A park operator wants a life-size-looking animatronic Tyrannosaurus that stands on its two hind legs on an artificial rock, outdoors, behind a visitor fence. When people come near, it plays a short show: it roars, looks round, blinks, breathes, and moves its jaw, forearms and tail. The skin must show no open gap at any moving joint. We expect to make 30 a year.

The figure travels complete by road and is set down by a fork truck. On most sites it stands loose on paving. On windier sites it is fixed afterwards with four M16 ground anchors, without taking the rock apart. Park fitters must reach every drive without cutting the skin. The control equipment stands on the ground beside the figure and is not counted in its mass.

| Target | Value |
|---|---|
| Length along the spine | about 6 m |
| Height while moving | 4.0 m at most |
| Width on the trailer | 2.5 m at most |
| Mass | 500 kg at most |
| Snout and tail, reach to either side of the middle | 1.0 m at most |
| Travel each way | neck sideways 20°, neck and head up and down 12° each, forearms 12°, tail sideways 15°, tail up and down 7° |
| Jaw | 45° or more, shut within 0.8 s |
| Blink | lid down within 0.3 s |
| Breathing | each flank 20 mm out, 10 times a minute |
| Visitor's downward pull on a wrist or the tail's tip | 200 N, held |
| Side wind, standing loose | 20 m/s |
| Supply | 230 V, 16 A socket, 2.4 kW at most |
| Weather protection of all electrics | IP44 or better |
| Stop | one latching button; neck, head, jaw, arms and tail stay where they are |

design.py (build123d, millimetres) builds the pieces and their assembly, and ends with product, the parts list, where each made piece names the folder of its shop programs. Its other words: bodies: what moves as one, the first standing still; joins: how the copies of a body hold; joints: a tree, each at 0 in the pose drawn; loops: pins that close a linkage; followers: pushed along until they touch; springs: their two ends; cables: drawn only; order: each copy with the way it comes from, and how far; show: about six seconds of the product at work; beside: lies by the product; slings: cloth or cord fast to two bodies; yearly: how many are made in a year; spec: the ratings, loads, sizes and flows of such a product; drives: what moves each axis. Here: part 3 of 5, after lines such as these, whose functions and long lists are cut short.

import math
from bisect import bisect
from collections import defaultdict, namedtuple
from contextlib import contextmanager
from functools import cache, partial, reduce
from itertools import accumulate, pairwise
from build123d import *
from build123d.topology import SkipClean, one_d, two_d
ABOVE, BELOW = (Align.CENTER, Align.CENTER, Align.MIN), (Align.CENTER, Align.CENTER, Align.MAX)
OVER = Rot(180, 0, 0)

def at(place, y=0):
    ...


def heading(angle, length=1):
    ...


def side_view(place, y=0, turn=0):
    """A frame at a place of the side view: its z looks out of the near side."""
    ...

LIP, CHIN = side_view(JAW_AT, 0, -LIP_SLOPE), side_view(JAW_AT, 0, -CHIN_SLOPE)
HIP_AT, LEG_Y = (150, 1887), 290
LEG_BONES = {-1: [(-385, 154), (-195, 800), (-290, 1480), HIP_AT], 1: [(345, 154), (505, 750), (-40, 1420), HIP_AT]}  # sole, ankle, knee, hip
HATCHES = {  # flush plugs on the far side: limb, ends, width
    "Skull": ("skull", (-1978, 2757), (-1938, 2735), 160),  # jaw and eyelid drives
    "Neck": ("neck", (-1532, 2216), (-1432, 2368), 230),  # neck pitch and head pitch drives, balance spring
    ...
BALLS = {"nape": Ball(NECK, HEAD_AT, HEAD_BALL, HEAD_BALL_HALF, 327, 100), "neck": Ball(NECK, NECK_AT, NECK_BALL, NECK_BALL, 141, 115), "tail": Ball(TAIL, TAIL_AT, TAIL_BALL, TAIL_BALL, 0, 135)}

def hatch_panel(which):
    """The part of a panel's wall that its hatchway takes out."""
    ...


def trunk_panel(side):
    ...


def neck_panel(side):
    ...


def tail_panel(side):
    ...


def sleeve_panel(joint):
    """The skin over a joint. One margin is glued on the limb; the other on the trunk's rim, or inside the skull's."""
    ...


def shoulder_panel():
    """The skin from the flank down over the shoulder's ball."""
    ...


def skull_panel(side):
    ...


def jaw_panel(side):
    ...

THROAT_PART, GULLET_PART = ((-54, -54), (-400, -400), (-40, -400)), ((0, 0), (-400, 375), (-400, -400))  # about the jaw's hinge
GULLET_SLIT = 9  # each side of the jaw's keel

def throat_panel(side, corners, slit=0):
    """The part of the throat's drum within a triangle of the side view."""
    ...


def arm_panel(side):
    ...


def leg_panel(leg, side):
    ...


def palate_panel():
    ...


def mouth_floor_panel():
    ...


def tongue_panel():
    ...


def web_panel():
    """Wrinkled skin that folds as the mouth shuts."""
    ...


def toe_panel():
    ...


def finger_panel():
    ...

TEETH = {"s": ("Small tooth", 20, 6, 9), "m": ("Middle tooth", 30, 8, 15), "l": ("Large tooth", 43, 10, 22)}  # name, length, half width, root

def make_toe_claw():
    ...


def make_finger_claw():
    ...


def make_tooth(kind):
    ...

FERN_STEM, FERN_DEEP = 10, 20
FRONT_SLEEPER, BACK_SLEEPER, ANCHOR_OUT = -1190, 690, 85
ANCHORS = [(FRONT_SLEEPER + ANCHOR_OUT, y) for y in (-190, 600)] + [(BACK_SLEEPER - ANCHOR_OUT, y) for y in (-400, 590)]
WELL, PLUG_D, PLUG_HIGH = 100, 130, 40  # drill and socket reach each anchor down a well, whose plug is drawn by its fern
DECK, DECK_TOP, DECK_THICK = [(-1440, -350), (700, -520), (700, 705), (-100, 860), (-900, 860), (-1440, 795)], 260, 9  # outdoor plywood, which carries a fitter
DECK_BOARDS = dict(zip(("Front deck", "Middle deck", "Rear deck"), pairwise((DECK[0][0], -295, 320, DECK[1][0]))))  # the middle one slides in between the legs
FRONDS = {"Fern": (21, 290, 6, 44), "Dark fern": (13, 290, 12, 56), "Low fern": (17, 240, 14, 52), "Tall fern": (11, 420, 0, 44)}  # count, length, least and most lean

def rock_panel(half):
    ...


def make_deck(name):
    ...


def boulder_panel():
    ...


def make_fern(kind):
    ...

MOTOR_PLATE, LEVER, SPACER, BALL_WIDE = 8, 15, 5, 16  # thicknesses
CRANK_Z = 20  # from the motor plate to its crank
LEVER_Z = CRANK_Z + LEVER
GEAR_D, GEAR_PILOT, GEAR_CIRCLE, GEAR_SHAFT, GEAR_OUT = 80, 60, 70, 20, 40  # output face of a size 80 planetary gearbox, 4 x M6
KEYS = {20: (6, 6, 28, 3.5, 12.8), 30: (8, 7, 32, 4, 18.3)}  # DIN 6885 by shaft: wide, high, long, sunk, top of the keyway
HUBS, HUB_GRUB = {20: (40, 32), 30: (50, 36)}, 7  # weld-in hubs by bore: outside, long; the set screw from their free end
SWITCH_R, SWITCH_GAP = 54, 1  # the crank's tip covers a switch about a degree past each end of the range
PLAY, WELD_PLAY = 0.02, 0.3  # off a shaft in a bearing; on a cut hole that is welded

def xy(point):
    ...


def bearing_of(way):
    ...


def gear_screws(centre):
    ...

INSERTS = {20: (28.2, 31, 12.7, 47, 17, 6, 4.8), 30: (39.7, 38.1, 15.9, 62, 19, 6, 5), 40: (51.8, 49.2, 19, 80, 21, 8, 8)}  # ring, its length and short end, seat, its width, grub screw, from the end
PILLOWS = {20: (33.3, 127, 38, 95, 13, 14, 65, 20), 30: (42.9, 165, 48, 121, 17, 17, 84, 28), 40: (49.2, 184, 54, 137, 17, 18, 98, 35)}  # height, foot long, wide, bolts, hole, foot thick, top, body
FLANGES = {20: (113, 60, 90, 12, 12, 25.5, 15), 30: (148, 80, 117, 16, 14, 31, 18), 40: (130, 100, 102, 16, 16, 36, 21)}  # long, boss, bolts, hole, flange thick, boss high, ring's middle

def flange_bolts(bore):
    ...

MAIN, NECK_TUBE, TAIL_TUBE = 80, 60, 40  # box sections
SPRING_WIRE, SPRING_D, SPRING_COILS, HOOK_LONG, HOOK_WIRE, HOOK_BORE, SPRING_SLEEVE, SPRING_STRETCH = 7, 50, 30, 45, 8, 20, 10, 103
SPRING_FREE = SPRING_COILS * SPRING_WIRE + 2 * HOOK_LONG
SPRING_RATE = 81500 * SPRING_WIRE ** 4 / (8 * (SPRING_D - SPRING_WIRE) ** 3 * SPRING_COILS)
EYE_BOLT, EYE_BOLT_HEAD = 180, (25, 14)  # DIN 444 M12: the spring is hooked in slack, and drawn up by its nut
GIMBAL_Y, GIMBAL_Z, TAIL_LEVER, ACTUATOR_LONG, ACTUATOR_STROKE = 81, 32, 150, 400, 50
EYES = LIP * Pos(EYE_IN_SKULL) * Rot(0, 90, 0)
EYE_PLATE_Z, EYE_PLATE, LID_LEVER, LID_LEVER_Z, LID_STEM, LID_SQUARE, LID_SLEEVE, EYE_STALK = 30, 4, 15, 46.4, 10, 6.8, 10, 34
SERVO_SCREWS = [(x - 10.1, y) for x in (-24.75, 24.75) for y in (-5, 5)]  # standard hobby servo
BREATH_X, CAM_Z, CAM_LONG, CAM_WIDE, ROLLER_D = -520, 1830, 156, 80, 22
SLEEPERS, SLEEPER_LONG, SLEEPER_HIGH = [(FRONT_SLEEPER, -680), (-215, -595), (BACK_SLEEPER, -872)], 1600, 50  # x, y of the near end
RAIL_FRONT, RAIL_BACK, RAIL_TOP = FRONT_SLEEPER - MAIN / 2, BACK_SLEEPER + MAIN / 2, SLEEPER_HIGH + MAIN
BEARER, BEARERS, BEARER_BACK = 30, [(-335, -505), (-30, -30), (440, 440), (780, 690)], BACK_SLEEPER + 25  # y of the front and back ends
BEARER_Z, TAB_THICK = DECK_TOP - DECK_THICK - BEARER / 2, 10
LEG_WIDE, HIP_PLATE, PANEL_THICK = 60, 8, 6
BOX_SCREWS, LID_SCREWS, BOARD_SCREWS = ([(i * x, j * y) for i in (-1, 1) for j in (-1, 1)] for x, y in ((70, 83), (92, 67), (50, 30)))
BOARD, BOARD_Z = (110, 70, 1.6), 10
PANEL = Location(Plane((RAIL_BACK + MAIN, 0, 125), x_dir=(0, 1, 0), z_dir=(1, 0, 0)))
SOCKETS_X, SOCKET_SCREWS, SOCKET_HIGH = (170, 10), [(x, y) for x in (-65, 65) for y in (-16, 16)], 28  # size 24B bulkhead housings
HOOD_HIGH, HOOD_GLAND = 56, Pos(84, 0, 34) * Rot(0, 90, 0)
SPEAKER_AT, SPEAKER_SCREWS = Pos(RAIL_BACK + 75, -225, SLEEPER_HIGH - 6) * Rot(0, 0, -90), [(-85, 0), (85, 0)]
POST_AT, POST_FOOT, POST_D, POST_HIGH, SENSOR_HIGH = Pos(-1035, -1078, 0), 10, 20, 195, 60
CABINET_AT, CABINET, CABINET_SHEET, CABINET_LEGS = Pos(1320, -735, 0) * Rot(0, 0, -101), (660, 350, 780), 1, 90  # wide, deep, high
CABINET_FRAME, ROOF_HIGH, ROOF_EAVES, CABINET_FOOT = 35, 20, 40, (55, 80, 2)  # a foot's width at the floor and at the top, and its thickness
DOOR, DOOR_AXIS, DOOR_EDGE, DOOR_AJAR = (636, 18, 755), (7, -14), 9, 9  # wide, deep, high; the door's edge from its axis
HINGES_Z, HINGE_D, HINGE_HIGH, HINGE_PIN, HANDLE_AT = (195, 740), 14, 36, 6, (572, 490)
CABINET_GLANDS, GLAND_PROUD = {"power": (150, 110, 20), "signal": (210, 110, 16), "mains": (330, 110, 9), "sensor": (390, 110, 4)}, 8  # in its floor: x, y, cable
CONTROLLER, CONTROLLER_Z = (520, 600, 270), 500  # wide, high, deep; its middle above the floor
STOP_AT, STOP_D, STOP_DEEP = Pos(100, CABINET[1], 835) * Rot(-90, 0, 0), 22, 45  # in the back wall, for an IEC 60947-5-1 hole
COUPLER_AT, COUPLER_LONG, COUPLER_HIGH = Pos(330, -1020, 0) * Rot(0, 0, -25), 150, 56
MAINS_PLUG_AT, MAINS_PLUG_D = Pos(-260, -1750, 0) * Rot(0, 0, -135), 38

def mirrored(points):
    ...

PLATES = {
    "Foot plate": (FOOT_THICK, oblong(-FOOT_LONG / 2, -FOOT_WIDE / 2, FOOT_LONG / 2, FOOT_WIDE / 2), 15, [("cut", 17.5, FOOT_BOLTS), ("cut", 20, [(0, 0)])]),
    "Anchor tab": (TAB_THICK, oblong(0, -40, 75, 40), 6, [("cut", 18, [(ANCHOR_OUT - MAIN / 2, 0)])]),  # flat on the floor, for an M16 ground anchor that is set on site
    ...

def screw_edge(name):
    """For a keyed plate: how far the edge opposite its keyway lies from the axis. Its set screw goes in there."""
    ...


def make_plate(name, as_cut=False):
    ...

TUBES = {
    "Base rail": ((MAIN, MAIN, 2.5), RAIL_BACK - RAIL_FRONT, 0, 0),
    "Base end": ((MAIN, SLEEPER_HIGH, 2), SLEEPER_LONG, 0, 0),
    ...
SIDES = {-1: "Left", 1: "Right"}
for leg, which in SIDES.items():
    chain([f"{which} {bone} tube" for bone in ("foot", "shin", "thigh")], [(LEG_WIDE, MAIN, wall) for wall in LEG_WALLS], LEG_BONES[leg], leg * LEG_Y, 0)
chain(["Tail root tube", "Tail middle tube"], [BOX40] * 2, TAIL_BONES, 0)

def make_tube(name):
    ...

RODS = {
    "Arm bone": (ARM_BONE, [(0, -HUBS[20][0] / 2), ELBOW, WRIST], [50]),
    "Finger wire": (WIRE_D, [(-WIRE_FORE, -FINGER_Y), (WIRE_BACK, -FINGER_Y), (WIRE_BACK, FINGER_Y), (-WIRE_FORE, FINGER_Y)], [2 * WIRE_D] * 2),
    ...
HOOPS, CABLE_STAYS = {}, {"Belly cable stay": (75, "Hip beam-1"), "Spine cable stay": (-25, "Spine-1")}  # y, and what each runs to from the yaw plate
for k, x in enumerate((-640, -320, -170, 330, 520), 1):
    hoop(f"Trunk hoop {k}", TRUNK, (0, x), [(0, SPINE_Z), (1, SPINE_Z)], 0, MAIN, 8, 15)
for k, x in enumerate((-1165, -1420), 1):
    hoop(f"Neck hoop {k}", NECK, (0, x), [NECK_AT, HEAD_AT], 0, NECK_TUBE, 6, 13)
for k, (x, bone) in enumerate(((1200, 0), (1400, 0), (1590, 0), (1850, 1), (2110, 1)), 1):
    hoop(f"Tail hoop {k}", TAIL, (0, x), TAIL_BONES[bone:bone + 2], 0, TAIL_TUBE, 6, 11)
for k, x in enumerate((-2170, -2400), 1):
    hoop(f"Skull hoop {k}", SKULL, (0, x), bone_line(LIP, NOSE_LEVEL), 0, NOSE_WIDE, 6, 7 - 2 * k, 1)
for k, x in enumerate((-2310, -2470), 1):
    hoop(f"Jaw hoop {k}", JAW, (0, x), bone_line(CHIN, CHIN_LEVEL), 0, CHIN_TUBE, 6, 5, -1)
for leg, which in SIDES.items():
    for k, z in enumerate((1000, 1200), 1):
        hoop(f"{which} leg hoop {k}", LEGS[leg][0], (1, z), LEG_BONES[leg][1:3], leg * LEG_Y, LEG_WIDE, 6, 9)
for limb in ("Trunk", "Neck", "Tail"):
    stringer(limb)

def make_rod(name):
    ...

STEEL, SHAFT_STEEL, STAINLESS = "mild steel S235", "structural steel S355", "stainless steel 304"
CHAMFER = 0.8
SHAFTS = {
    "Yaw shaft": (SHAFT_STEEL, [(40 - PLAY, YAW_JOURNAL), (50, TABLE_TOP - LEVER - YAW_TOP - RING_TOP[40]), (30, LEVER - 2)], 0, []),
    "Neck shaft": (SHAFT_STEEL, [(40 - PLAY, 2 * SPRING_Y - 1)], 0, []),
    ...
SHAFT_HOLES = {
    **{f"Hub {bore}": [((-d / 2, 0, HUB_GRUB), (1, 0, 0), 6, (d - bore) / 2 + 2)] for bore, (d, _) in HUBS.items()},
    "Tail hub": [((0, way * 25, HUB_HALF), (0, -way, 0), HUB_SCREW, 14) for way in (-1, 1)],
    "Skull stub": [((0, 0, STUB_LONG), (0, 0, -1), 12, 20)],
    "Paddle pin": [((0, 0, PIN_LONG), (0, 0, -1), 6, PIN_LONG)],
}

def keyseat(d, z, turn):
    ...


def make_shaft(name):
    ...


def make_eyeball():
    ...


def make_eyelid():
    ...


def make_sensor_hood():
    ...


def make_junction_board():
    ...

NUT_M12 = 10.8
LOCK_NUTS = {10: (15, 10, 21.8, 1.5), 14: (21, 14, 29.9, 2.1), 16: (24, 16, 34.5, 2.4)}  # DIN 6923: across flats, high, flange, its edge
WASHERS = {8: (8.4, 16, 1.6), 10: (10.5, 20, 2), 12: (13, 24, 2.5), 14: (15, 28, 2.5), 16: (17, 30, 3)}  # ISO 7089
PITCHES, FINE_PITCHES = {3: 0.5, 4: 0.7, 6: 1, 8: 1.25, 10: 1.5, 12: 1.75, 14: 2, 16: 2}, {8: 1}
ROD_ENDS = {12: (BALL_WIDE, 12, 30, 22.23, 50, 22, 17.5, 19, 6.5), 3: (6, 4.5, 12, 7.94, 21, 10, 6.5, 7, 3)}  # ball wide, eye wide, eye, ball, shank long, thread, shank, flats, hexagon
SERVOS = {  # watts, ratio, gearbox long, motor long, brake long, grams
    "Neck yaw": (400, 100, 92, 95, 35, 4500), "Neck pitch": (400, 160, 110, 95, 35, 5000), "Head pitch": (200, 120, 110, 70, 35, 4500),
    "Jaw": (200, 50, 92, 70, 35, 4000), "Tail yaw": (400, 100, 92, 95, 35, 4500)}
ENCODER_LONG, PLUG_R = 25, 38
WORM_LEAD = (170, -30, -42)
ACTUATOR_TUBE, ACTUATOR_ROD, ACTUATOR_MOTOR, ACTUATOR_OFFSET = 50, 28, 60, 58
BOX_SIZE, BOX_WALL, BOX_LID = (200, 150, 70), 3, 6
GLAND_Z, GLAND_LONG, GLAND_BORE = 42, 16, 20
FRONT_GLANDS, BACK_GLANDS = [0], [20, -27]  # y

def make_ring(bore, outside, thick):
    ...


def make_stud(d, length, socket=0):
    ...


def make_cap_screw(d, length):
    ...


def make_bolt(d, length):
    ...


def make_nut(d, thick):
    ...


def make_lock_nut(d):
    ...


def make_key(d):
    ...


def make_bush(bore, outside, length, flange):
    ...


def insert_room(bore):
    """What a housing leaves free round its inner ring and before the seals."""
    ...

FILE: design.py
def make_pillow_block(bore):
    high, long, wide, bolts, hole, foot, top, body = PILLOWS[bore]
    hub = top - high
    with BuildPart() as housing:
        with BuildSketch():
            RectangleRounded(long, wide, 0.3 * wide)
            with Locations(*mirrored([(bolts / 2, 0)])):
                Circle(hole / 2, mode=Mode.SUBTRACT)
        extrude(amount=foot)
        with BuildSketch(Plane.XZ):
            with Locations((0, high)):
                Circle(hub)
            Polygon((-1.08 * hub, foot / 2), (1.08 * hub, foot / 2), (hub - 1, high), (1 - hub, high), align=None)
        extrude(amount=body / 2, both=True)
        with Locations(Pos(0, 0, high) * Rot(0, 40, 0)):
            Cylinder(3, hub + 7, align=ABOVE)  # grease nipple
        add(Pos(0, 0, high) * Rot(90, 0, 0) * insert_room(bore), mode=Mode.SUBTRACT)
    return housing.part


def make_flange_unit(bore):
    long, boss, bolts, hole, thick, high, middle = FLANGES[bore]
    with BuildPart() as housing:
        with BuildSketch():
            if bore == 40:
                RectangleRounded(long, long, 14)
            else:
                SlotOverall(long, long - bolts)
                Polygon(*mirrored([(boss / 6, -0.47 * boss), (bolts / 2 + 3, (bolts - long) / 2 + 1), (bolts / 2 + 3, (long - bolts) / 2 - 1), (boss / 6, 0.47 * boss)]), align=None)
                Circle(boss / 2)
            with Locations(*flange_bolts(bore)):
                Circle(hole / 2, mode=Mode.SUBTRACT)
        extrude(amount=thick)
        with Locations((0, 0, thick)):
            Cone(boss / 2 - 2, 0.45 * boss, high - thick, align=ABOVE)
        with Locations(Pos(0, 0, (thick + high) / 2) * Rot(90, 0, 0)):
            Cylinder(3, boss / 2 + 4, align=ABOVE)  # grease nipple
        add(Pos(0, 0, middle) * insert_room(bore), mode=Mode.SUBTRACT)
    return housing.part


def grub_places(bore):
    ring, long, short, _, _, grub, end = INSERTS[bore]
    return [Pos(0, 0, long - short - end) * Rot(0, 0, turn) * Pos(bore / 2 - PLAY / 2 + grub, 0, 0) * Rot(0, 90, 0) for turn in (30, 150)]


def make_inner_ring(bore):
    ring, long, short, _, _, grub, _ = INSERTS[bore]
    with BuildPart() as inner:
        with Locations((0, 0, -short)):
            Cylinder(ring / 2, long, align=ABOVE)
        Hole(bore / 2)
        with Locations(*grub_places(bore)):
            Cylinder(grub / 2, grub + 3, align=BELOW, mode=Mode.SUBTRACT)
    return inner.part


def make_rod_end(d):
    _, wide, eye, ball, long, thread, shank, flats, hexagon = ROD_ENDS[d]
    with BuildPart() as end:
        Cylinder(eye / 2, wide, rotation=(90, 0, 0))
        fillet(end.edges().filter_by(GeomType.CIRCLE), 0.15 * wide)
        with BuildSketch(Plane.XY.offset(-long)):
            RegularPolygon(flats / 2, 6, major_radius=False)
        extrude(amount=hexagon)
        with Locations((0, 0, -long)):
            Cylinder(shank / 2, long - (ball + eye) / 4, align=ABOVE)
            Cylinder(d / 2, thread, align=ABOVE, mode=Mode.SUBTRACT)
        with Locations((0, wide / 2, 0), (0, -wide / 2, 0)):
            Cylinder(0.35 * ball + 0.15 * eye, 0.1 * wide, rotation=(90, 0, 0), mode=Mode.SUBTRACT)
        Sphere(ball / 2 + 0.03, mode=Mode.SUBTRACT)
    return end.part


def make_rod_ball(d):
    with BuildPart() as ball:
        Sphere(ROD_ENDS[d][3] / 2)
        Box(40, ROD_ENDS[d][0], 40, mode=Mode.INTERSECT)
        Cylinder(d / 2, 40, rotation=(90, 0, 0), mode=Mode.SUBTRACT)
    return ball.part


def gear_face(long):
    """The round front of a gearbox, with its pilot, tapped holes and the bore of its shaft."""
    with BuildPart() as front:
        Cylinder(GEAR_D / 2, long, align=BELOW)
        Cylinder(GEAR_PILOT / 2, 3, align=ABOVE)
        chamfer(front.edges().sort_by(Axis.Z)[-1], 0.5)
        with Locations(*gear_screws(Vector())):
            Cylinder(3, 10, align=BELOW, mode=Mode.SUBTRACT)
        Cylinder(GEAR_SHAFT / 2 + 0.03, 22, mode=Mode.SUBTRACT)
    return front.part


def servo_plugs(axis):
    """The mouths of a servo's power and encoder sockets."""
    return [Pos(0, 0, -sum(SERVOS[axis][2:5]) - ENCODER_LONG / 2) * Rot(0, 0, turn) * Pos(PLUG_R, 0, 0) * Rot(0, 90, 0) for turn in (-12, 26)]


def make_servo(axis):
    _, _, gear, motor, brake, _ = SERVOS[axis]
    with BuildPart() as servo:
        add(gear_face(gear))
        for start, long, wide in ((gear, motor, 60), (gear + motor, brake, 57)):
            with BuildSketch(Plane.XY.offset(-start)):
                RectangleRounded(wide, wide, 8)
            extrude(amount=-long)
        with Locations((0, 0, -gear - motor - brake)):
            Cylinder(25, ENCODER_LONG, align=BELOW)
        with Locations(*servo_plugs(axis)):
            Cylinder(7, 16, align=BELOW)
    return servo.part


def make_worm_gearmotor():
    x, y, z = WORM_LEAD
    with BuildPart() as motor:
        add(gear_face(12))
        with BuildSketch(Plane.XY.offset(-12)):
            with Locations((0, -8)):
                RectangleRounded(88, 104, 14)
        extrude(amount=-62)
        with Locations(Plane((x, y, z), z_dir=(1, 0, 0))):
            Cylinder(29, x - 35, align=BELOW)
        with Locations((0, 0, -74)):
            Cylinder(19, ENCODER_LONG, align=BELOW)
    return motor.part


def make_output_shaft():
    with BuildPart() as shaft:
        with Locations((0, 0, GEAR_OUT)):
            Cylinder((GEAR_SHAFT - PLAY) / 2, GEAR_OUT + 11, align=BELOW)
        chamfer(shaft.edges().sort_by(Axis.Z)[-1], CHAMFER)
        add(keyseat(GEAR_SHAFT, GEAR_OUT - 15, 0) * make_key(GEAR_SHAFT))
    return shaft.part


def actuator_eye(long, d):
    with BuildPart() as eye:
        Cylinder(15, 12)
        with Locations((22, 0, 0)):
            Box(22, 18, 12)
        with BuildSketch(Plane.YZ.offset(32)):
            Circle(d / 2)
        extrude(amount=long - 32)
        Sphere(ROD_ENDS[12][3] / 2 + 0.03, mode=Mode.SUBTRACT)
    return eye.part


def make_actuator():
    with BuildPart() as actuator:
        add(actuator_eye(290, ACTUATOR_TUBE))
        with BuildSketch(Plane.YZ.offset(36)):
            with Locations((-ACTUATOR_OFFSET / 2, 0)):
                SlotCenterToCenter(ACTUATOR_OFFSET, ACTUATOR_MOTOR + 2)
        extrude(amount=34)
        with Locations(Plane((70, -ACTUATOR_OFFSET, 0), z_dir=(1, 0, 0))):
            Cylinder(ACTUATOR_MOTOR / 2, 90, align=ABOVE)
        with Locations(Plane.YZ.offset(290)):
            Cylinder(ACTUATOR_ROD / 2 + 0.05, 160, align=BELOW, mode=Mode.SUBTRACT)
    return actuator.part


def make_actuator_rod():
    return actuator_eye(230, ACTUATOR_ROD)


def make_balance_spring():
    """Coned ends hold two swivel hooks."""
    long, bend, r = SPRING_FREE + SPRING_STRETCH, (HOOK_BORE + HOOK_WIRE) / 2, SPRING_D / 2
    with BuildPart() as hook:
        Torus(bend, HOOK_WIRE / 2)
        with Locations((bend * 0.85, -bend, 0)):
            Box(bend * 1.3, bend * 1.3, bend, mode=Mode.SUBTRACT)
        with Locations(Plane.YZ.offset(bend)):
            Cylinder(HOOK_WIRE / 2 - 0.2, HOOK_LONG - bend, align=ABOVE)
    with BuildPart() as spring:
        with BuildSketch():
            wall = [(HOOK_LONG, r), (HOOK_LONG - 20, HOOK_WIRE), (HOOK_LONG - 20, 3), (HOOK_LONG - 12, 3), (HOOK_LONG + 4, r - SPRING_WIRE)]
            Polygon(*wall, *((long - x, y) for x, y in wall[::-1]), align=None)
        revolve(axis=Axis.X)
        with Locations(Pos(), Pos(long, 0, 0) * Rot(0, 180, 0)):
            add(hook.part)
    return spring.part


def make_eye_bolt():
    with BuildPart() as bolt:
        add(make_stud(12, EYE_BOLT))
        Cylinder(EYE_BOLT_HEAD[0] / 2, EYE_BOLT_HEAD[1], rotation=(90, 0, 0))
        Cylinder(6, EYE_BOLT_HEAD[1], rotation=(90, 0, 0), mode=Mode.SUBTRACT)
    return bolt.part


def make_lid_servo():
    with BuildPart() as servo:
        with Locations((-10.1, 0, 10)):
            Box(40.4, 20, 36.7, align=BELOW)
        with Locations((-10.1, 0, 0)):
            Box(54.5, 19, 2.5, align=ABOVE)
        with Locations(*SERVO_SCREWS):
            Hole(2.2)
        Cylinder(6.5, 11.6, align=ABOVE)
        Cylinder(3, 12, align=ABOVE, mode=Mode.SUBTRACT)
    return servo.part


def make_lid_servo_horn():
    top = LID_LEVER_Z - EYE_PLATE_Z
    with BuildPart() as horn_arm:
        Cylinder(2.95, top, align=ABOVE)
        with BuildSketch(Plane.XY.offset(top)):
            SlotCenterToCenter(2 * LID_LEVER, 9)
            with Locations(*mirrored([(LID_LEVER, 0)])):
                Circle(1.5, mode=Mode.SUBTRACT)
        extrude(amount=-4)
    return horn_arm.part


def make_limit_switch():
    with BuildPart() as switch:
        with Locations((0, 0, 14)):
            Cylinder(4, 14 + MOTOR_PLATE + CRANK_Z - SWITCH_GAP, align=BELOW)
        with BuildSketch():
            RegularPolygon(6.5, 6, major_radius=False)  # its lock nut
        extrude(amount=4)
    return switch.part


def make_junction_box():
    long, wide, high = BOX_SIZE
    with BuildPart() as box:
        with BuildSketch():
            RectangleRounded(long, wide, 8)
        extrude(amount=high)
        with BuildSketch(Plane.XY.offset(BOX_WALL)):
            Rectangle(long - 2 * BOX_WALL, wide - 30)
            Rectangle(long - 30, wide - 2 * BOX_WALL)
        extrude(amount=high, mode=Mode.SUBTRACT)
        with Locations(*BOX_SCREWS):
            Box(20, 18, 4, align=ABOVE)
            Hole(2.25)
        with Locations(*((x, y, BOARD_Z) for x, y in BOARD_SCREWS)):
            Cylinder(3.5, BOARD_Z - 1, align=BELOW)
            Cylinder(1.5, 7.5, align=BELOW, mode=Mode.SUBTRACT)
        with Locations(*((x, y, high) for x, y in LID_SCREWS)):
            Cylinder(2, 12, align=BELOW, mode=Mode.SUBTRACT)
        for way, glands in ((-1, FRONT_GLANDS), (1, BACK_GLANDS)):
            for y in glands:
                with Locations(Plane((way * (long / 2 - BOX_WALL), y, GLAND_Z), z_dir=(way, 0, 0))):
                    Cylinder(GLAND_BORE / 2 + 3, GLAND_LONG, align=ABOVE)
                    Cylinder(GLAND_BORE / 2, GLAND_LONG, align=ABOVE, mode=Mode.SUBTRACT)
    return box.part


def make_junction_lid():
    with BuildPart() as lid:
        with BuildSketch():
            RectangleRounded(*BOX_SIZE[:2], 8)
            with Locations(*LID_SCREWS):
                Circle(2.25, mode=Mode.SUBTRACT)
        extrude(amount=BOX_LID)
    return lid.part


def make_harness_socket():
    with BuildPart() as socket:
        Box(140, 43, 4, align=ABOVE)
        with Locations(*SOCKET_SCREWS):
            Hole(2.25)
        with BuildSketch():
            RectangleRounded(120, 42, 5)
        extrude(amount=SOCKET_HIGH)
        Box(108, 33, 20, align=BELOW)
        with Locations((0, 0, 14)):
            Box(110, 34, 14, align=ABOVE, mode=Mode.SUBTRACT)
    return socket.part


def make_harness_plug():
    with BuildPart() as plug:
        with BuildSketch():
            RectangleRounded(120, 42, 5)
        extrude(amount=HOOD_HIGH)
        chamfer(plug.edges().group_by(Axis.Z)[-1], 3)
        Box(109.6, 33.6, 13, align=BELOW)
        with Locations(HOOD_GLAND):
            Cylinder(15, 26, align=BELOW)
    return plug.part


def make_cabinet():
    wide, deep, high = CABINET
    with BuildPart() as cabinet:
        with BuildSketch(Plane.YZ):
            with Locations((0, CABINET_LEGS)):
                Polygon((0, 0), (deep, 0), (deep, high + ROOF_HIGH), (0, high + ROOF_HIGH + 6), (-ROOF_EAVES, high + ROOF_HIGH - 8), (-ROOF_EAVES, high), (0, high), align=None)
        extrude(amount=wide)
        with BuildSketch(Plane.YZ.offset(CABINET_SHEET)):
            add(Plane.YZ.to_local_coords(cabinet.faces().sort_by(Axis.X)[0]))
            offset(amount=-CABINET_SHEET, kind=Kind.INTERSECTION)
        extrude(amount=wide - 2 * CABINET_SHEET, dir=(1, 0, 0), mode=Mode.SUBTRACT)
        with Locations((wide / 2, 0, CABINET_LEGS + DOOR[2] / 2)):
            Box(wide - 2 * CABINET_FRAME, 10, DOOR[2] - 2 * CABINET_FRAME, mode=Mode.SUBTRACT)
        for x, y, d in CABINET_GLANDS.values():
            with Locations((x, y, CABINET_LEGS)):
                Cylinder(d / 2 + 6, 2 * GLAND_PROUD)
                Cylinder(d / 2, 2 * GLAND_PROUD, mode=Mode.SUBTRACT)
        with Locations(STOP_AT):
            Cylinder(STOP_D / 2 + 0.15, 10, mode=Mode.SUBTRACT)
    return cabinet.part


def make_controller():
    with BuildPart() as controller:
        Box(*CONTROLLER, align=ABOVE)
    return controller.part


def make_stop_button():
    with BuildPart() as button:
        Cylinder(STOP_D / 2, STOP_DEEP, align=BELOW)
        Cylinder(15, 18, align=ABOVE)
        with Locations((0, 0, -CABINET_SHEET)):
            Cylinder(15, 8, align=BELOW)
        with Locations((0, 0, 18)):
            Cylinder(20, 12, align=ABOVE)
        chamfer(button.edges().sort_by(Axis.Z)[-1], 3)
    return button.part


def make_cabinet_foot():
    """A tapered angle under a corner."""
    sole, top, thick = CABINET_FOOT
    with BuildPart() as foot:
        for plane, inward in ((Plane.XZ, (0, 1, 0)), (Plane.YZ, (1, 0, 0))):
            with BuildSketch(plane):
                Polygon((0, 0), (sole, 0), (top, CABINET_LEGS), (0, CABINET_LEGS), align=None)
            extrude(amount=thick, dir=inward)
        with BuildSketch(Plane.XY.offset(CABINET_LEGS)):
            Polygon((0, 0), (top, 0), (0, top), align=None)
        extrude(amount=-thick)
    return foot.part


def make_cabinet_door():
    wide, deep, high = DOOR
    with BuildPart() as door:
        with Locations((DOOR_EDGE + wide / 2, (deep - HINGE_D) / 2, CABINET_LEGS + high / 2)):
            Box(*DOOR)
        offset(amount=-CABINET_SHEET, openings=door.faces().sort_by(Axis.Y)[-1])
        for z in HINGES_Z:
            with Locations(*((DOOR_EDGE / 3, 0, z + way * (HINGE_HIGH / 2 + 1.1)) for way in (-1, 1))):
                Box(DOOR_EDGE + 4, 8, 2)
            with Locations((0, 0, z)):
                Cylinder(HINGE_PIN / 2 - 0.05, HINGE_HIGH + 2)
    return door.part


def make_cabinet_hinge():
    with BuildPart() as knuckle:
        Cylinder(HINGE_D / 2, HINGE_HIGH)
        with Locations((0, -DOOR_AXIS[1] / 2, 0)):
            Box(HINGE_D, -DOOR_AXIS[1], HINGE_HIGH)
        Hole(HINGE_PIN / 2)
    return knuckle.part


def make_cabinet_handle():
    """The lever of a quarter-turn latch on its plate, with the lock under it. Its cam isn't drawn"""
    with BuildPart() as handle:
        with BuildSketch():
            with Locations((0, -24)):
                RectangleRounded(28, 88, 8)
        extrude(amount=6)
        Cylinder(11, 30, align=ABOVE)
        with Locations((0, -46, 0)):
            Cylinder(8, 9, align=ABOVE)
        with BuildSketch(Plane.XY.offset(24)):
            with Locations(Rot(0, 0, 200) * Pos(30, 0)):
                SlotOverall(84, 20)
        extrude(amount=9)
    return handle.part


def make_mains_coupler():
    """A rubber socket block with a free outlet at each side, and the plug that sticks in its end."""
    with BuildPart() as coupler:
        with Locations((COUPLER_LONG - 35, 0, COUPLER_HIGH / 2)):
            Box(70, 100, COUPLER_HIGH)
        chamfer(coupler.edges(), 8)
        with Locations(*(Plane((COUPLER_LONG - 35, way * 50, COUPLER_HIGH / 2), z_dir=(0, way, 0)) for way in (-1, 1))):
            Cylinder(MAINS_PLUG_D / 2, 18, align=BELOW, mode=Mode.SUBTRACT)
        with BuildSketch(Plane.XY.offset(COUPLER_HIGH / 2)):
            Polygon((0, 0), (85, 0), (85, 23), (30, 20), (18, 9), (0, 7), align=None)
        revolve(axis=Axis((0, 0, COUPLER_HIGH / 2), (1, 0, 0)))
    return coupler.part


def make_mains_plug():
    r = MAINS_PLUG_D / 2
    with BuildPart() as plug:
        with BuildSketch(Plane.XY.offset(r)):
            Polygon((0, 0), (70, 0), (70, r), (30, r), (18, 9), (0, 7), align=None)
        revolve(axis=Axis((0, 0, r), (1, 0, 0)))
        with Locations(*(Plane((70, y, r), z_dir=(1, 0, 0)) for y in (-9.5, 9.5))):  # CEE 7/7 pins
            Cylinder(2.4, 19, align=ABOVE)
    return plug.part


def make_speaker():
    with BuildPart() as speaker:
        with BuildSketch():
            RectangleRounded(150, 130, 20)
        extrude(amount=90)
        Box(190, 30, 6, align=ABOVE)
        with Locations(*SPEAKER_SCREWS):
            Hole(3.3)
        with Locations((0, 0, 90)):
            Cone(18, 55, 22, align=BELOW, mode=Mode.SUBTRACT)
    return speaker.part


def make_visitor_sensor():
    with BuildPart() as sensor:
        with BuildSketch():
            RectangleRounded(48, 48, 6)
        extrude(amount=SENSOR_HIGH)
        with Locations((0, -18, 34)):
            Sphere(12)
        Cylinder(POST_D / 2 + 0.05, 15, align=ABOVE, mode=Mode.SUBTRACT)
    return sensor.part


# ---------------------------------------------------------------- the list of pieces
HIDE, FLESH, MOSS, PRIMER = "#7b6862 foam", "#993743 foam", "#7b7a35 foam", "dark grey paint"
FREE_SKIN, WEB_SKIN = "#7b6862 fabric", "#b5404c fabric"  # four-way stretch knit, brushed with soft silicone
PIECES, MAKERS, PANELS = {}, {}, {}


def made(name, material, finish, maker, *sizes, **more):
    PIECES[name] = {"folder": name.lower().replace(" ", "_"), "material": material, "finish": finish, **more}
    MAKERS[name] = partial(maker, *sizes)


def bought(name, what, maker, *sizes, **more):
    PIECES[name], MAKERS[name] = {"bought": what, **more}, partial(maker, *sizes)


def thread(d, start, along, depth, male=False, fine=False):
    return {"male": male, "d": d, "pitch": (FINE_PITCHES if fine else PITCHES)[d], "from": list(Vector(start)), "to": list(Vector(start) + Vector(along) * depth)}


def tapped(d, places, z, depth, fine=False):
    return [thread(d, (x, y, z), (0, 0, -1), depth, fine=fine) for x, y in places]


@cache
def make_panel(form, sizes, other_hand):
    return make_panel(form, sizes, False).mirror(Plane.XZ) if other_hand else form(*sizes).part()


def sculpted(name, finish, form, *sizes, twin=None):
    """A sculpted piece of foam or knit, and its mirror image if it has a twin."""
    for which, other_hand in ((name, False), (twin, True))[:1 + bool(twin)]:
        PANELS[which] = form, sizes, other_hand
        made(which, finish.split()[-1], finish, make_panel, *PANELS[which])


for which in HATCHES:
    sculpted(f"{which} hatch", MOSS if which == "Rock" else HIDE, hatch_panel, which)
sculpted("Left jaw hide", HIDE, jaw_panel, -1, twin="Right jaw hide")
sculpted("Left throat", HIDE, throat_panel, -1, THROAT_PART, twin="Right throat")
sculpted("Left gullet", FLESH, throat_panel, -1, GULLET_PART, GULLET_SLIT, twin="Right gullet")
sculpted("Left outer arm", HIDE, arm_panel, -1, twin="Right outer arm")
sculpted("Left inner arm", HIDE, arm_panel, 1, twin="Right inner arm")
for leg, which in SIDES.items():
    sculpted(f"{which} skull hide", HIDE, skull_panel, leg)
    sculpted(f"{which} neck hide", HIDE, neck_panel, leg)
    sculpted(f"{which} tail hide", HIDE, tail_panel, leg)
    sculpted(f"{which} trunk hide", HIDE, trunk_panel, leg)
    sculpted(f"{which} outer leg", HIDE, leg_panel, leg, leg)
    sculpted(f"{which} inner leg", HIDE, leg_panel, leg, -leg)
for joint in BALLS:
    sculpted(f"Left {joint} skin", FREE_SKIN, sleeve_panel, joint, twin=f"Right {joint} skin")
sculpted("Left shoulder skin", FREE_SKIN, shoulder_panel, twin="Right shoulder skin")
sculpted("Cheek web", WEB_SKIN, web_panel)
sculpted("Palate", FLESH, palate_panel)
sculpted("Mouth floor", FLESH, mouth_floor_panel)
sculpted("Tongue", FLESH, tongue_panel)
sculpted("Toe", HIDE, toe_panel)
sculpted("Finger", HIDE, finger_panel)
sculpted("Front rock", MOSS, rock_panel, 1)
sculpted("Rear rock", MOSS, rock_panel, -1)
sculpted("Boulder", MOSS, boulder_panel)

for kind, (name, *_) in TEETH.items():
    made(name, "resin", "#e9dfc6 plastic", make_tooth, kind)
for name in DECK_BOARDS:
    made(name, "plywood", "brown paint", make_deck, name)
made("Anchor plug", "foam", MOSS, make_ring, FERN_STEM, PLUG_D, PLUG_HIGH)
made("Toe claw", "resin", "#3b3d42 plastic", make_toe_claw)
made("Finger claw", "resin", "#3b3d42 plastic", make_finger_claw)
made("Eyeball", "resin", "#6e2c30 plastic", make_eyeball)
made("Eyelid", "PA12", "#62565a plastic", make_eyelid)
made("Sensor hood", "PA12", "black plastic", make_sensor_hood)
made("Junction board", "FR4", "green plastic", make_junction_board)

for name, (thick, _, _, holes) in PLATES.items():
    threads = [t for how, d, places in holes if how in ("tap", "fine") for t in tapped(d, places, thick, thick, how == "fine")]
    if edge := screw_edge(name):
        threads.append(thread(6, (-edge, 0, thick / 2), (1, 0, 0), edge - GEAR_SHAFT / 2))
    made(name, STEEL, "zinc steel" if name == "Lid lever" or edge else "black paint" if name == "Post foot" else PRIMER, make_plate, name, threads=threads)
for name in TUBES:
    made(name, STEEL, "black paint" if name == "Post tube" else PRIMER, make_tube, name)
for name in RODS:
    made(name, STEEL, PRIMER, make_rod, name)
for name, (material, *_) in SHAFTS.items():
    made(name, material, "stainless steel" if material == STAINLESS else PRIMER, make_shaft, name,
         threads=[thread(d, start, along, depth) for start, along, d, depth in SHAFT_HOLES.get(name, [])])

# Cap screws are class 12.9, bolts 8.8. In tapped metal they and the set screws go in with medium thread locker, which is no join here
for d, length in ((3, 8), (3, 12), (4, 8), (4, 10), (4, 16), (6, 8), (6, 12), (6, 16), (8, 20), (12, 25), (12, 35)):
    bought(f"Cap screw M{d}x{length}", f"ISO4762 M{d}x{length}", make_cap_screw, d, length)
for d, length in ((10, 30), (14, 35), (14, 45), (16, 45)):
    bought(f"Bolt M{d}x{length}", f"ISO4017 M{d}x{length}", make_bolt, d, length)
for d, length in ((6, 6), (6, 10), (8, 8)):
    bought(f"Set screw M{d}x{length}", f"ISO4026 M{d}x{length}", make_stud, d, length, True)
for d, (_, high, _, _) in LOCK_NUTS.items():
    bought(f"Lock nut M{d}", f"serrated flange nut M{d}, class 8, zinc plated, DIN 6923", make_lock_nut, d, material="steel, class 8", finish="zinc steel", threads=tapped(d, [(0, 0)], high, high))
for d, sizes in WASHERS.items():
    bought(f"Washer M{d}", f"ISO7089 M{d}", make_ring, *sizes)
for d, (wide, high, long, _, _) in KEYS.items():
    bought(f"Key {d}", f"parallel key DIN6885 A {wide} x {high} x {long}, steel C45", make_key, d, material="steel C45", finish="bright steel")
for d, length in ((12, 140), (12, 220), (12, 390), (3, 122)):
    bought(f"Push rod M{d}x{length}", f"ROD M{d}x{length}", make_stud, d, length)

for d, nut, rating, grams, (outside, long) in ((12, 6, 19, 81, (18, SPACER)), (3, 1.5, 2.4, 4.5, (5, 2))):
    what = f"female rod end M{d}, right-hand, bore {d}, {rating} kN"
    bought(f"Rod end M{d}", what, make_rod_end, d, material="zinc steel", finish="zinc steel", grams=grams, threads=[thread(d, (0, 0, -ROD_ENDS[d][4]), (0, 0, 1), ROD_ENDS[d][5])])
    bought(f"Rod ball M{d}", what, make_rod_ball, d, material="bearing steel", finish="chrome", grams=grams / 3)
    bought(f"Jam nut M{d}", f"ISO4035 M{d}", make_nut, d, nut)
    bought(f"Spacer M{d}", f"hardened stainless distance ring {d + 0.2} x {outside} x {long}", make_ring, d + 0.2, outside, long, material="stainless steel 420", finish="stainless steel")
for kind, maker, units in (("Pillow block", make_pillow_block, {20: ("pillow block UCP204", 590, 72), 30: ("pillow block UCP206", 1160, 140), 40: ("pillow block UCP208", 1720, 280)}),
                           ("Flange unit", make_flange_unit, {20: ("oval flanged bearing unit UCFL204", 390, 72), 30: ("oval flanged bearing unit UCFL206", 790, 140), 40: ("flanged bearing unit UCF208", 1620, 280)})):
    for bore, (what, grams, ring_grams) in units.items():
        what += f", shaft {bore}, lip-sealed ball bearing"
        grubs = [thread(INSERTS[bore][5], place.position, -place.z_axis.direction, INSERTS[bore][5]) for place in grub_places(bore)]
        bought(f"{kind} {bore}", what, maker, bore, material="cast iron", finish="green paint", grams=grams)
        bought(f"{kind} {bore} ring", what, make_inner_ring, bore, material="bearing steel 100Cr6", finish="bright steel", grams=ring_grams, threads=grubs)
GEAR_THREADS, OUTPUT_GRAMS = tapped(6, gear_screws(Vector()), 0, 10), 130
for axis, (watts, ratio, _, _, brake, grams) in SERVOS.items():
    what = f"servo motor 48 V {watts} W IP65 with absolute encoder, spring brake and planetary gearbox {ratio}:1 for 120 N m, output on taper roller bearings"
    bought(f"{axis} motor", what, make_servo, axis, material="aluminium", finish="black paint", grams=grams - OUTPUT_GRAMS, threads=GEAR_THREADS)
    bought(f"{axis} output", what, make_output_shaft, material="alloy steel 42CrMo4", finish="bright steel", grams=OUTPUT_GRAMS)
for axis, watts, rating, grams in (("Arms", 100, "self-locking, 12 rpm, 30 N m", 3200), ("Breathing", 40, "6 rpm, 25 N m", 2350)):
    what = f"worm gear motor 24 V {watts} W IP65 with absolute encoder on its output shaft, {rating}"
    bought(f"{axis} motor", what, make_worm_gearmotor, material="aluminium", finish="#9aa0a6 paint", grams=grams, threads=GEAR_THREADS)
    bought(f"{axis} output", what, make_output_shaft, material="steel C45", finish="bright steel", grams=OUTPUT_GRAMS)
ACTUATOR = f"electric linear actuator 48 V IP66, 6000 N, 26 mm/s, stroke {ACTUATOR_STROKE}, self-locking, with absolute encoder, end switches and ball eyes"
bought("Tail actuator", ACTUATOR, make_actuator, material="aluminium", finish="aluminium", grams=4200)
bought("Tail actuator rod", ACTUATOR, make_actuator_rod, material=STAINLESS, finish="stainless steel", grams=650)
bought("Tail actuator ball", ACTUATOR, make_rod_ball, 12, material="bearing steel", finish="chrome", grams=27)
LID_SERVO = "hobby servo standard 60 g, digital, waterproof IP67, 180 deg, 2 N m, with aluminium double arm"
bought("Lid servo", LID_SERVO, make_lid_servo, material="ABS", finish="black plastic", grams=59)
bought("Lid servo horn", LID_SERVO, make_lid_servo_horn, material="aluminium", finish="aluminium", grams=5, threads=tapped(3, mirrored([(LID_LEVER, 0)]), LID_LEVER_Z - EYE_PLATE_Z, 4))
bought("Balance spring", f"extension spring {SPRING_WIRE} x {SPRING_D}, {SPRING_COILS} coils, shot-peened, with swivel hooks, free length {SPRING_FREE}, {SPRING_RATE:.1f} N/mm", make_balance_spring, material="spring steel", finish="zinc steel", grams=1450)
bought("Eye bolt", f"eye bolt DIN 444 LB M12x{EYE_BOLT}, class 8.8", make_eye_bolt, material="zinc steel", finish="zinc steel", threads=[thread(12, (0, 0, -20), (0, 0, -1), EYE_BOLT - 20, True)])
bought("Nut M12", "ISO4032 M12", make_nut, 12, NUT_M12)
bought("Limit switch", "inductive proximity switch M8 x 1 to IEC 60947-5-2, 2 mm, 24 V, PNP, normally closed, IP67", make_limit_switch, material="brass", finish="chrome", grams=20, threads=[thread(8, (0, 0, 0), (0, 0, -1), 24, True, True)])
bought("Spring sleeve", f"stainless distance ring 12.2 x {HOOK_BORE} x {SPRING_SLEEVE}", make_ring, 12.2, HOOK_BORE, SPRING_SLEEVE, material="stainless steel 420", finish="stainless steel")
bought("Lid bush", "flanged plain bush 10 x 12 x 7, flange 18, plastic", make_bush, LID_STEM, LID_STEM + 2, 7, 18, material="acetal (POM)", finish="grey plastic")
bought("Lid sleeve", "nylon distance tube 10 x 14 x 10", make_ring, LID_STEM, 14, LID_SLEEVE, material="PA6", finish="white plastic")
bought("Rib bush", "flanged plain bush 12 x 14 x 9, flange 20, plastic", make_bush, 12, 14, 9, 20, material="acetal (POM)", finish="grey plastic")
bought("Roller", "BEARING 608", make_ring, 8, ROLLER_D, 7)  # its outer ring rolls on the cam; one piece on the paddle
bought("Large washer M6", "large washer ISO 7093 M6", make_ring, 6.4, 18, 1.6, material="zinc steel", finish="zinc steel")
JUNCTION = "junction box 200 x 150 x 76, IP66, with three multi-cable glands"
bought("Junction box", JUNCTION, make_junction_box, material="PC", finish="light grey plastic", grams=450, threads=tapped(3, BOARD_SCREWS, BOARD_Z, 7.5) + tapped(4, LID_SCREWS, BOX_SIZE[2], 12))
bought("Junction lid", "lid with gasket for the junction box", make_junction_lid, material="PC", finish="light grey plastic", grams=150)
CONNECTOR = "heavy-duty connector, size 24B bulkhead housing with latched side-entry hood, 64 poles 16 A, keyed, IP65"
bought("Harness socket", CONNECTOR, make_harness_socket, material="aluminium", finish="grey paint", grams=320)
bought("Harness plug", CONNECTOR, make_harness_plug, material="aluminium", finish="grey paint", grams=360)
ENCLOSURE = ("control cabinet {} x {} x {}, IP54, wired complete: mains power supply 230 V to 48 V and 24 V, 2400 W, with switch, fuse, 30 mA breaker, "
             "stop button, contactor, drivers, show player and amplifier").format(*CABINET)
bought("Cabinet", ENCLOSURE, make_cabinet, material="steel DC01", finish="#cfd0c2 paint")
bought("Cabinet foot", ENCLOSURE, make_cabinet_foot, material="steel DC01", finish="#cfd0c2 paint")
bought("Cabinet door", ENCLOSURE, make_cabinet_door, material="steel DC01", finish="#cfd0c2 paint")
bought("Cabinet hinge", ENCLOSURE, make_cabinet_hinge, material="zinc", finish="black paint", grams=55)
bought("Cabinet handle", ENCLOSURE, make_cabinet_handle, material="zinc", finish="chrome", grams=200)
bought("Stop button", ENCLOSURE, make_stop_button, material="PA6", finish="red plastic", grams=60)
bought("Controller", ENCLOSURE, make_controller, material="aluminium", finish="black paint", grams=12000)
bought("Mains coupler", "rubber trailing socket with plug, 16 A, IP44", make_mains_coupler, material="PVC", finish="#d9ae2e plastic", grams=280)
bought("Mains plug", "rubber plug CEE 7/7, 16 A, IP44", make_mains_plug, material="PVC", finish="black plastic", grams=80)
bought("Earth lug", "crimped earth lug for M6, tinned copper", make_ring, 6.4, 12, 2, material="copper", finish="zinc steel")
bought("Speaker", "outdoor loudspeaker 8 ohm 50 W, IP65", make_speaker, material="ABS", finish="black plastic", grams=1400)
bought("Visitor sensor", "passive infrared sensor 24 V, IP65, for a 20 mm post", make_visitor_sensor, material="ASA", finish="black plastic", grams=90)
for kind, colour in zip(FRONDS, ("#6f9f2c", "#2f5a2c", "#7fae2e", "#4f7f28")):
    bought(kind, f"artificial fern, {FRONDS[kind][0]} fronds of {FRONDS[kind][1]} mm, soft PVC on wire", make_fern, kind, material="PVC", finish=f"{colour} plastic", grams=120, flexible=True)


# ---------------------------------------------------------------- putting it together: each copy's place, body, join and way in
UP, DOWN, FORE, AFT, NEAR, FAR = (Vector(v) for v in ((0, 0, 1), (0, 0, -1), (-1, 0, 0), (1, 0, 0), (0, -1, 0), (0, 1, 0)))
ALONG_Z, EYE_FLAT = Rot(0, -90, 0), Location(Plane((0, 0, 0), x_dir=NEAR, z_dir=FORE))
PLACES, BODIES, WHERE = defaultdict(list), defaultdict(list, frame=[]), {}
JOINS, JOINTS, LOOPS, DRIVES, BENCHES = [], [], [], [], [[]]
VISITOR_PULL = 200  # N, on a forearm or the tail's tip
RATINGS = {  # at the joint, at the linkage's least ratio: rated and peak N m, degrees a second, brake
    "neck yaw": (240, 380, 20, True),
    "neck pitch": (415, 660, 15, True),  # the gearbox's 120 N m through the linkage; the balance spring is not counted
    "head pitch": (200, 320, 25, True),
    "jaw": (50, 80, 110, True),  # its driver lowers the current as the crank nears a dead centre, so the bite stays at this peak
    "eyelids": (1, 1.6, 300, False),
    "arms": (105, 155, 20, True),  # no brake: the worm locks itself
    "breathing crank": (25, 40, 36, False),
    "tail pitch": (880, 970, 10, True),  # no brake: the screw locks itself
    "tail yaw": (290, 460, 20, True),
}


def copy_of(name, body, place):
    PLACES[name].append(place)
    BODIES[body].append(copy := f"{name}-{len(PLACES[name])}")
    WHERE[copy] = place
    return copy


def step(copies, way, travel=150):
    """Copies come in along one straight way, or along a list of moves from their place outward."""
    BENCHES[-1].append({"put": copies, "path": [list(move) for move in way]} if isinstance(way, list) else {"put": copies, "from": list(way), "travel": travel})


def fit(name, body, place, way=None, travel=150, **joins):
    """One copy; unless a way is given, it comes in against its own z."""
    copy = copy_of(name, body, place)
    step([copy], way or place.z_axis.direction, travel)
    JOINS.extend([copy, other, kind] for kind, others in joins.items() for other in ([others] if isinstance(others, str) else others))
    return copy


@contextmanager
def aside(group, way, travel=300):
    BENCHES.append([])
    yield
    steps = BENCHES.pop()
    BENCHES[-1].append({"group": group, "steps": steps})
    step([f"@{group}"], way, travel)


def screws(name, body, frame, places, nut=0):
    """Screws whose heads bear on a frame, bolts on washers, with lock nuts that far under it."""
    d, length = map(int, name.rpartition("M")[2].split("x"))
    for x, y in places:
        head, under = frame * Pos(x, y), frame * Pos(x, y, -nut) * OVER
        if nut and d == 10:  # between the skull plates the nut is slipped in first
            fit(f"Lock nut M{d}", body, under, LIP.x_axis.direction * -1, 150)
        if name.startswith("Bolt"):
            fit(f"Washer M{d}", body, head, travel=20)
            head *= Pos(0, 0, WASHERS[d][2])
        fit(name, body, head, travel=length + 2)
        if nut and d > 10:
            fit(f"Lock nut M{d}", body, under, travel=20)


def hinge(name, on, moves, frame, span=None, kind="hinge", **more):
    JOINTS.append({"name": name, "type": kind, "on": on, "moves": moves, "at": list(frame.position), "axis": list(frame.z_axis.direction), **({"range": span} if span else {}), **more})


def bearing(kind, bore, fixed, moving, seat):
    """A housed bearing, slid on against its ring's long end. Gives the ring's place."""
    ring = seat * (Pos(0, 0, PILLOWS[bore][0]) * Rot(90, 0, 0) if kind == "Pillow block" else Pos(0, 0, FLANGES[bore][6]))
    step([copy_of(f"{kind} {bore}", fixed, seat), copy_of(f"{kind} {bore} ring", moving, ring)], ring.z_axis.direction, 260 if bore == 20 and kind == "Pillow block" else 110)
    return ring


def grubs(bore, moving, ring):
    for place in grub_places(bore):
        fit("Set screw M{0}x{0}".format(INSERTS[bore][5]), moving, ring * place, travel=10)


def pillow_seats(centre, toward, bore, y):
    """The seats of a shaft's two pillow blocks, which stand up from their plate toward that angle of the side view."""
    up = at(xy(heading(toward, 1000))).normalized()
    return [Location(Plane(at(centre, side * y) - up * PILLOWS[bore][0], x_dir=(NEAR * side).cross(up), z_dir=up)) for side in SIDES]


def pillow_blocks(bore, fixed, moving, seats):
    for seat in seats:
        grubs(bore, moving, bearing("Pillow block", bore, fixed, moving, seat))


def pillow_bolts(bore, fixed, seats, bolt, plate=0):
    _, _, _, bolts, _, foot, _, _ = PILLOWS[bore]
    for seat in seats:
        screws(bolt, fixed, seat * Pos(0, 0, foot), mirrored([(bolts / 2, 0)]), plate and foot + plate)


def flange_unit(bore, fixed, moving, seat, bolt, plate=0):
    ring, thick = bearing("Flange unit", bore, fixed, moving, seat), FLANGES[bore][4]
    screws(bolt, fixed, seat * Pos(0, 0, thick), flange_bolts(bore), plate and thick + plate)
    return ring


def set_screw(body, place, bore=GEAR_SHAFT, z=HUB_GRUB):
    fit("Set screw M6x10", body, place * Pos(-(bore - PLAY) / 2 - 10, 0, z) * Rot(0, -90, 0), travel=12 if z == HUB_GRUB else 32)


def key(shaft, body, index):
    seat = SHAFTS[shaft][3][index]
    fit(f"Key {seat[0]}", body, WHERE[f"{shaft}-1"] * keyseat(*seat), travel=10)


def on_hub(name, body, place, hub, bore=GEAR_SHAFT, way=None, carries=()):
    """An arm is welded to its hub and to what it carries, slid over the key and held by the set screw."""
    with aside(f"{name.lower()} {len(PLACES[name]) + 1}", way or place.z_axis.direction, 42):
        arm = fit(name, body, place, weld=fit(f"Hub {bore}", body, hub))
        for piece, seat in carries:
            fit(piece, body, seat, DOWN, weld=arm)
    set_screw(body, hub, bore)


def keyed(name, body, place):
    if screw_edge(name):
        fit(name, body, place, [FORE * 60, DOWN * 100, NEAR * 500] * (name == "Breathing cam"), 18)
        set_screw(body, place, z=LEVER / 2)
    else:
        on_hub(name, body, place, place * Pos(0, 0, LEVER - HUBS[GEAR_SHAFT][1]))


def gearmotor(axis, carrier, face, turn, hub, plugs=0):
    """A drive behind its plate, with a crank or cam on its shaft."""
    seat, body = face * Pos(0, 0, -MOTOR_PLATE), f"{axis.lower()} crank"
    way = [face.z_axis.direction * (-180 if axis == "Jaw" else -45), *{"Neck yaw": [FORE * 150, DOWN * 400], "Arms": [FORE * 80, DOWN * 300], "Breathing": [DOWN * 150, NEAR * 500]}.get(axis, [])]
    step([copy_of(f"{axis} motor", carrier, seat * Rot(0, 0, plugs)), copy_of(f"{axis} output", body, seat * Rot(0, 0, turn))], way)
    screws("Cap screw M6x16", carrier, face, gear_screws(Vector()))
    keyed(hub, body, face * Pos(0, 0, CRANK_Z) * Rot(0, 0, turn))
    hinge(body, carrier, body, face * Pos(0, 0, CRANK_Z))


def pivot(d, body, ball):
    """The distance ring under a rod's ball, and the screw through both."""
    wide = ROD_ENDS[d][0]
    fit(f"Spacer M{d}", body, ball * Pos(0, 0, -wide / 2 - (SPACER if d == 12 else 2)), -ball.x_axis.direction if d == 12 else EYES.y_axis.direction, 24)
    fit("Cap screw M12x35" if d == 12 else "Cap screw M3x12", body, ball * Pos(0, 0, wide / 2), travel=3 * d + 4)


def push_rod(body, d, length, frame, one, other, way=None, under=False):
    """A threaded rod with a ball eye and a jam nut at each end; one and other: (body, pin)."""
    turn, span = bearing_of(other[1] - one[1]), (other[1] - one[1]).length
    eyes = [frame * Pos(one[1]) * Rot(0, 0, turn), frame * Pos(other[1]) * Rot(0, 0, turn + 180) * Rot(180 * under, 0, 0)]
    with aside(body, way or frame.z_axis.direction, 40 if way else 2 * d):
        fit(f"Push rod M{d}x{length}", body, eyes[0] * Pos((span + length) / 2, 0, 0) * Rot(0, 90, 0))
        for eye, (holder, _) in zip(eyes, (one, other)):
            fit(f"Jam nut M{d}", body, eye * Pos(ROD_ENDS[d][4], 0, 0) * Rot(0, 90, 0), -eye.x_axis.direction, 40)
            step([copy_of(f"Rod end M{d}", body, eye * EYE_FLAT), copy_of(f"Rod ball M{d}", holder, eye * EYE_FLAT)], -eye.x_axis.direction, 40)
    for eye, (holder, _) in zip(eyes, (one, other)):
        pivot(d, holder, eye)
    hinge(body, one[0], body, eyes[0])  # both eyes are balls, which the flat linkage uses as pins
    LOOPS.append({"between": [body, other[0]], "at": list(eyes[1].position), "axis": list(frame.z_axis.direction)})


def driven(joint, motor, output):
    DRIVES.append({"joint": joint, "by": [f"{motor}-1", f"{output}-1"], **dict(zip(("rated", "peak", "speed", "brake"), RATINGS[joint]))})


def drive(axis, link, carrier, rocker, plugs=0, way=None, under=False):
    """Motor, limit switches, crank and push rod of one axis."""
    joint = axis.lower()
    gearmotor(axis, carrier, link.frame * Pos(link.centre), link.turn, "Crank" if axis in SERVOS else "Short crank", plugs)
    for place in link.switches * (axis in SERVOS):
        fit("Limit switch", carrier, link.frame * Pos(place) * Pos(0, 0, -MOTOR_PLATE) * OVER, travel=28)
    push_rod(f"{joint} rod", 12, link.rod - 60, link.frame * Pos(0, 0, LEVER_Z + SPACER + BALL_WIDE / 2), (f"{joint} crank", link.crank_pin), (rocker, link.pin), way, under)
    driven(joint, f"{axis} motor", f"{axis} output")


def hoops(kind, body, bones):
    for name, bone in zip((name for name in HOOPS if name.startswith(kind)), bones):
        fit(name, body, HOOPS[name], HOOPS[name].x_axis.direction * (1 if kind == "Skull" else -1), 520, weld=bone)
    if f"{kind} stringer" in RODS:
        front, *_, back = RODS[f"{kind} stringer"][1]
        fit(f"{kind} stringer", body, side_view((0, 0)), [HOOPS[name].x_axis.direction * 70, at(front) - at(back)], weld=ribs(kind))


def across(x, z):
    """A frame square to the spine, whose z looks aft."""
    return Location(Plane((x, 0, z), x_dir=FAR, z_dir=AFT))


def build_base():
    sleepers = [fit("Base end", "frame", Pos(x, y, SLEEPER_HIGH / 2) * Rot(0, 0, 90)) for x, y in SLEEPERS]
    for (x, y), sleeper in zip(SLEEPERS[::2], sleepers[::2]):  # the ends that show
        fit("Sleeper cap", "frame", side_view((x, SLEEPER_HIGH / 2), y), weld=sleeper)
    for side in SIDES:
        rail = fit("Base rail", "frame", Pos(RAIL_FRONT, side * LEG_Y, RAIL_TOP - MAIN / 2), weld=sleepers)
        fit("Foot plate", "frame", Pos(LEG_BONES[side][0][0], side * LEG_Y, RAIL_TOP), weld=rail)
    for x, y in ANCHORS:
        fit("Anchor tab", "frame", Pos(x, y, 0) * Rot(0, 0, 180 * (x > 0)) * Pos(MAIN / 2 - ANCHOR_OUT, 0, 0), weld=sleepers[-(x > 0)])
    for front, back in BEARERS:
        slope = (back - front) / TUBES["Rock bearer"][1]
        posts = [fit("Rock post", "frame", Pos(x, front + slope * (x - DECK[0][0]), SLEEPER_HIGH) * ALONG_Z, UP, weld=sleeper) for (x, _), sleeper in zip(SLEEPERS, sleepers)]
        fit("Rock bearer", "frame", Pos(DECK[0][0], front, BEARER_Z) * Rot(0, 0, math.degrees(math.atan(slope))), weld=posts)
    fit("Speaker plate", "frame", SPEAKER_AT * Pos(0, 0, -PANEL_THICK), AFT, weld=sleepers[-1])
    stubs = [fit("Panel stub", "frame", Pos(RAIL_BACK, y, BEARER), AFT, weld=sleepers[-1]) for y in (-70, 215)]
    fit("Connector panel", "frame", PANEL, weld=stubs)
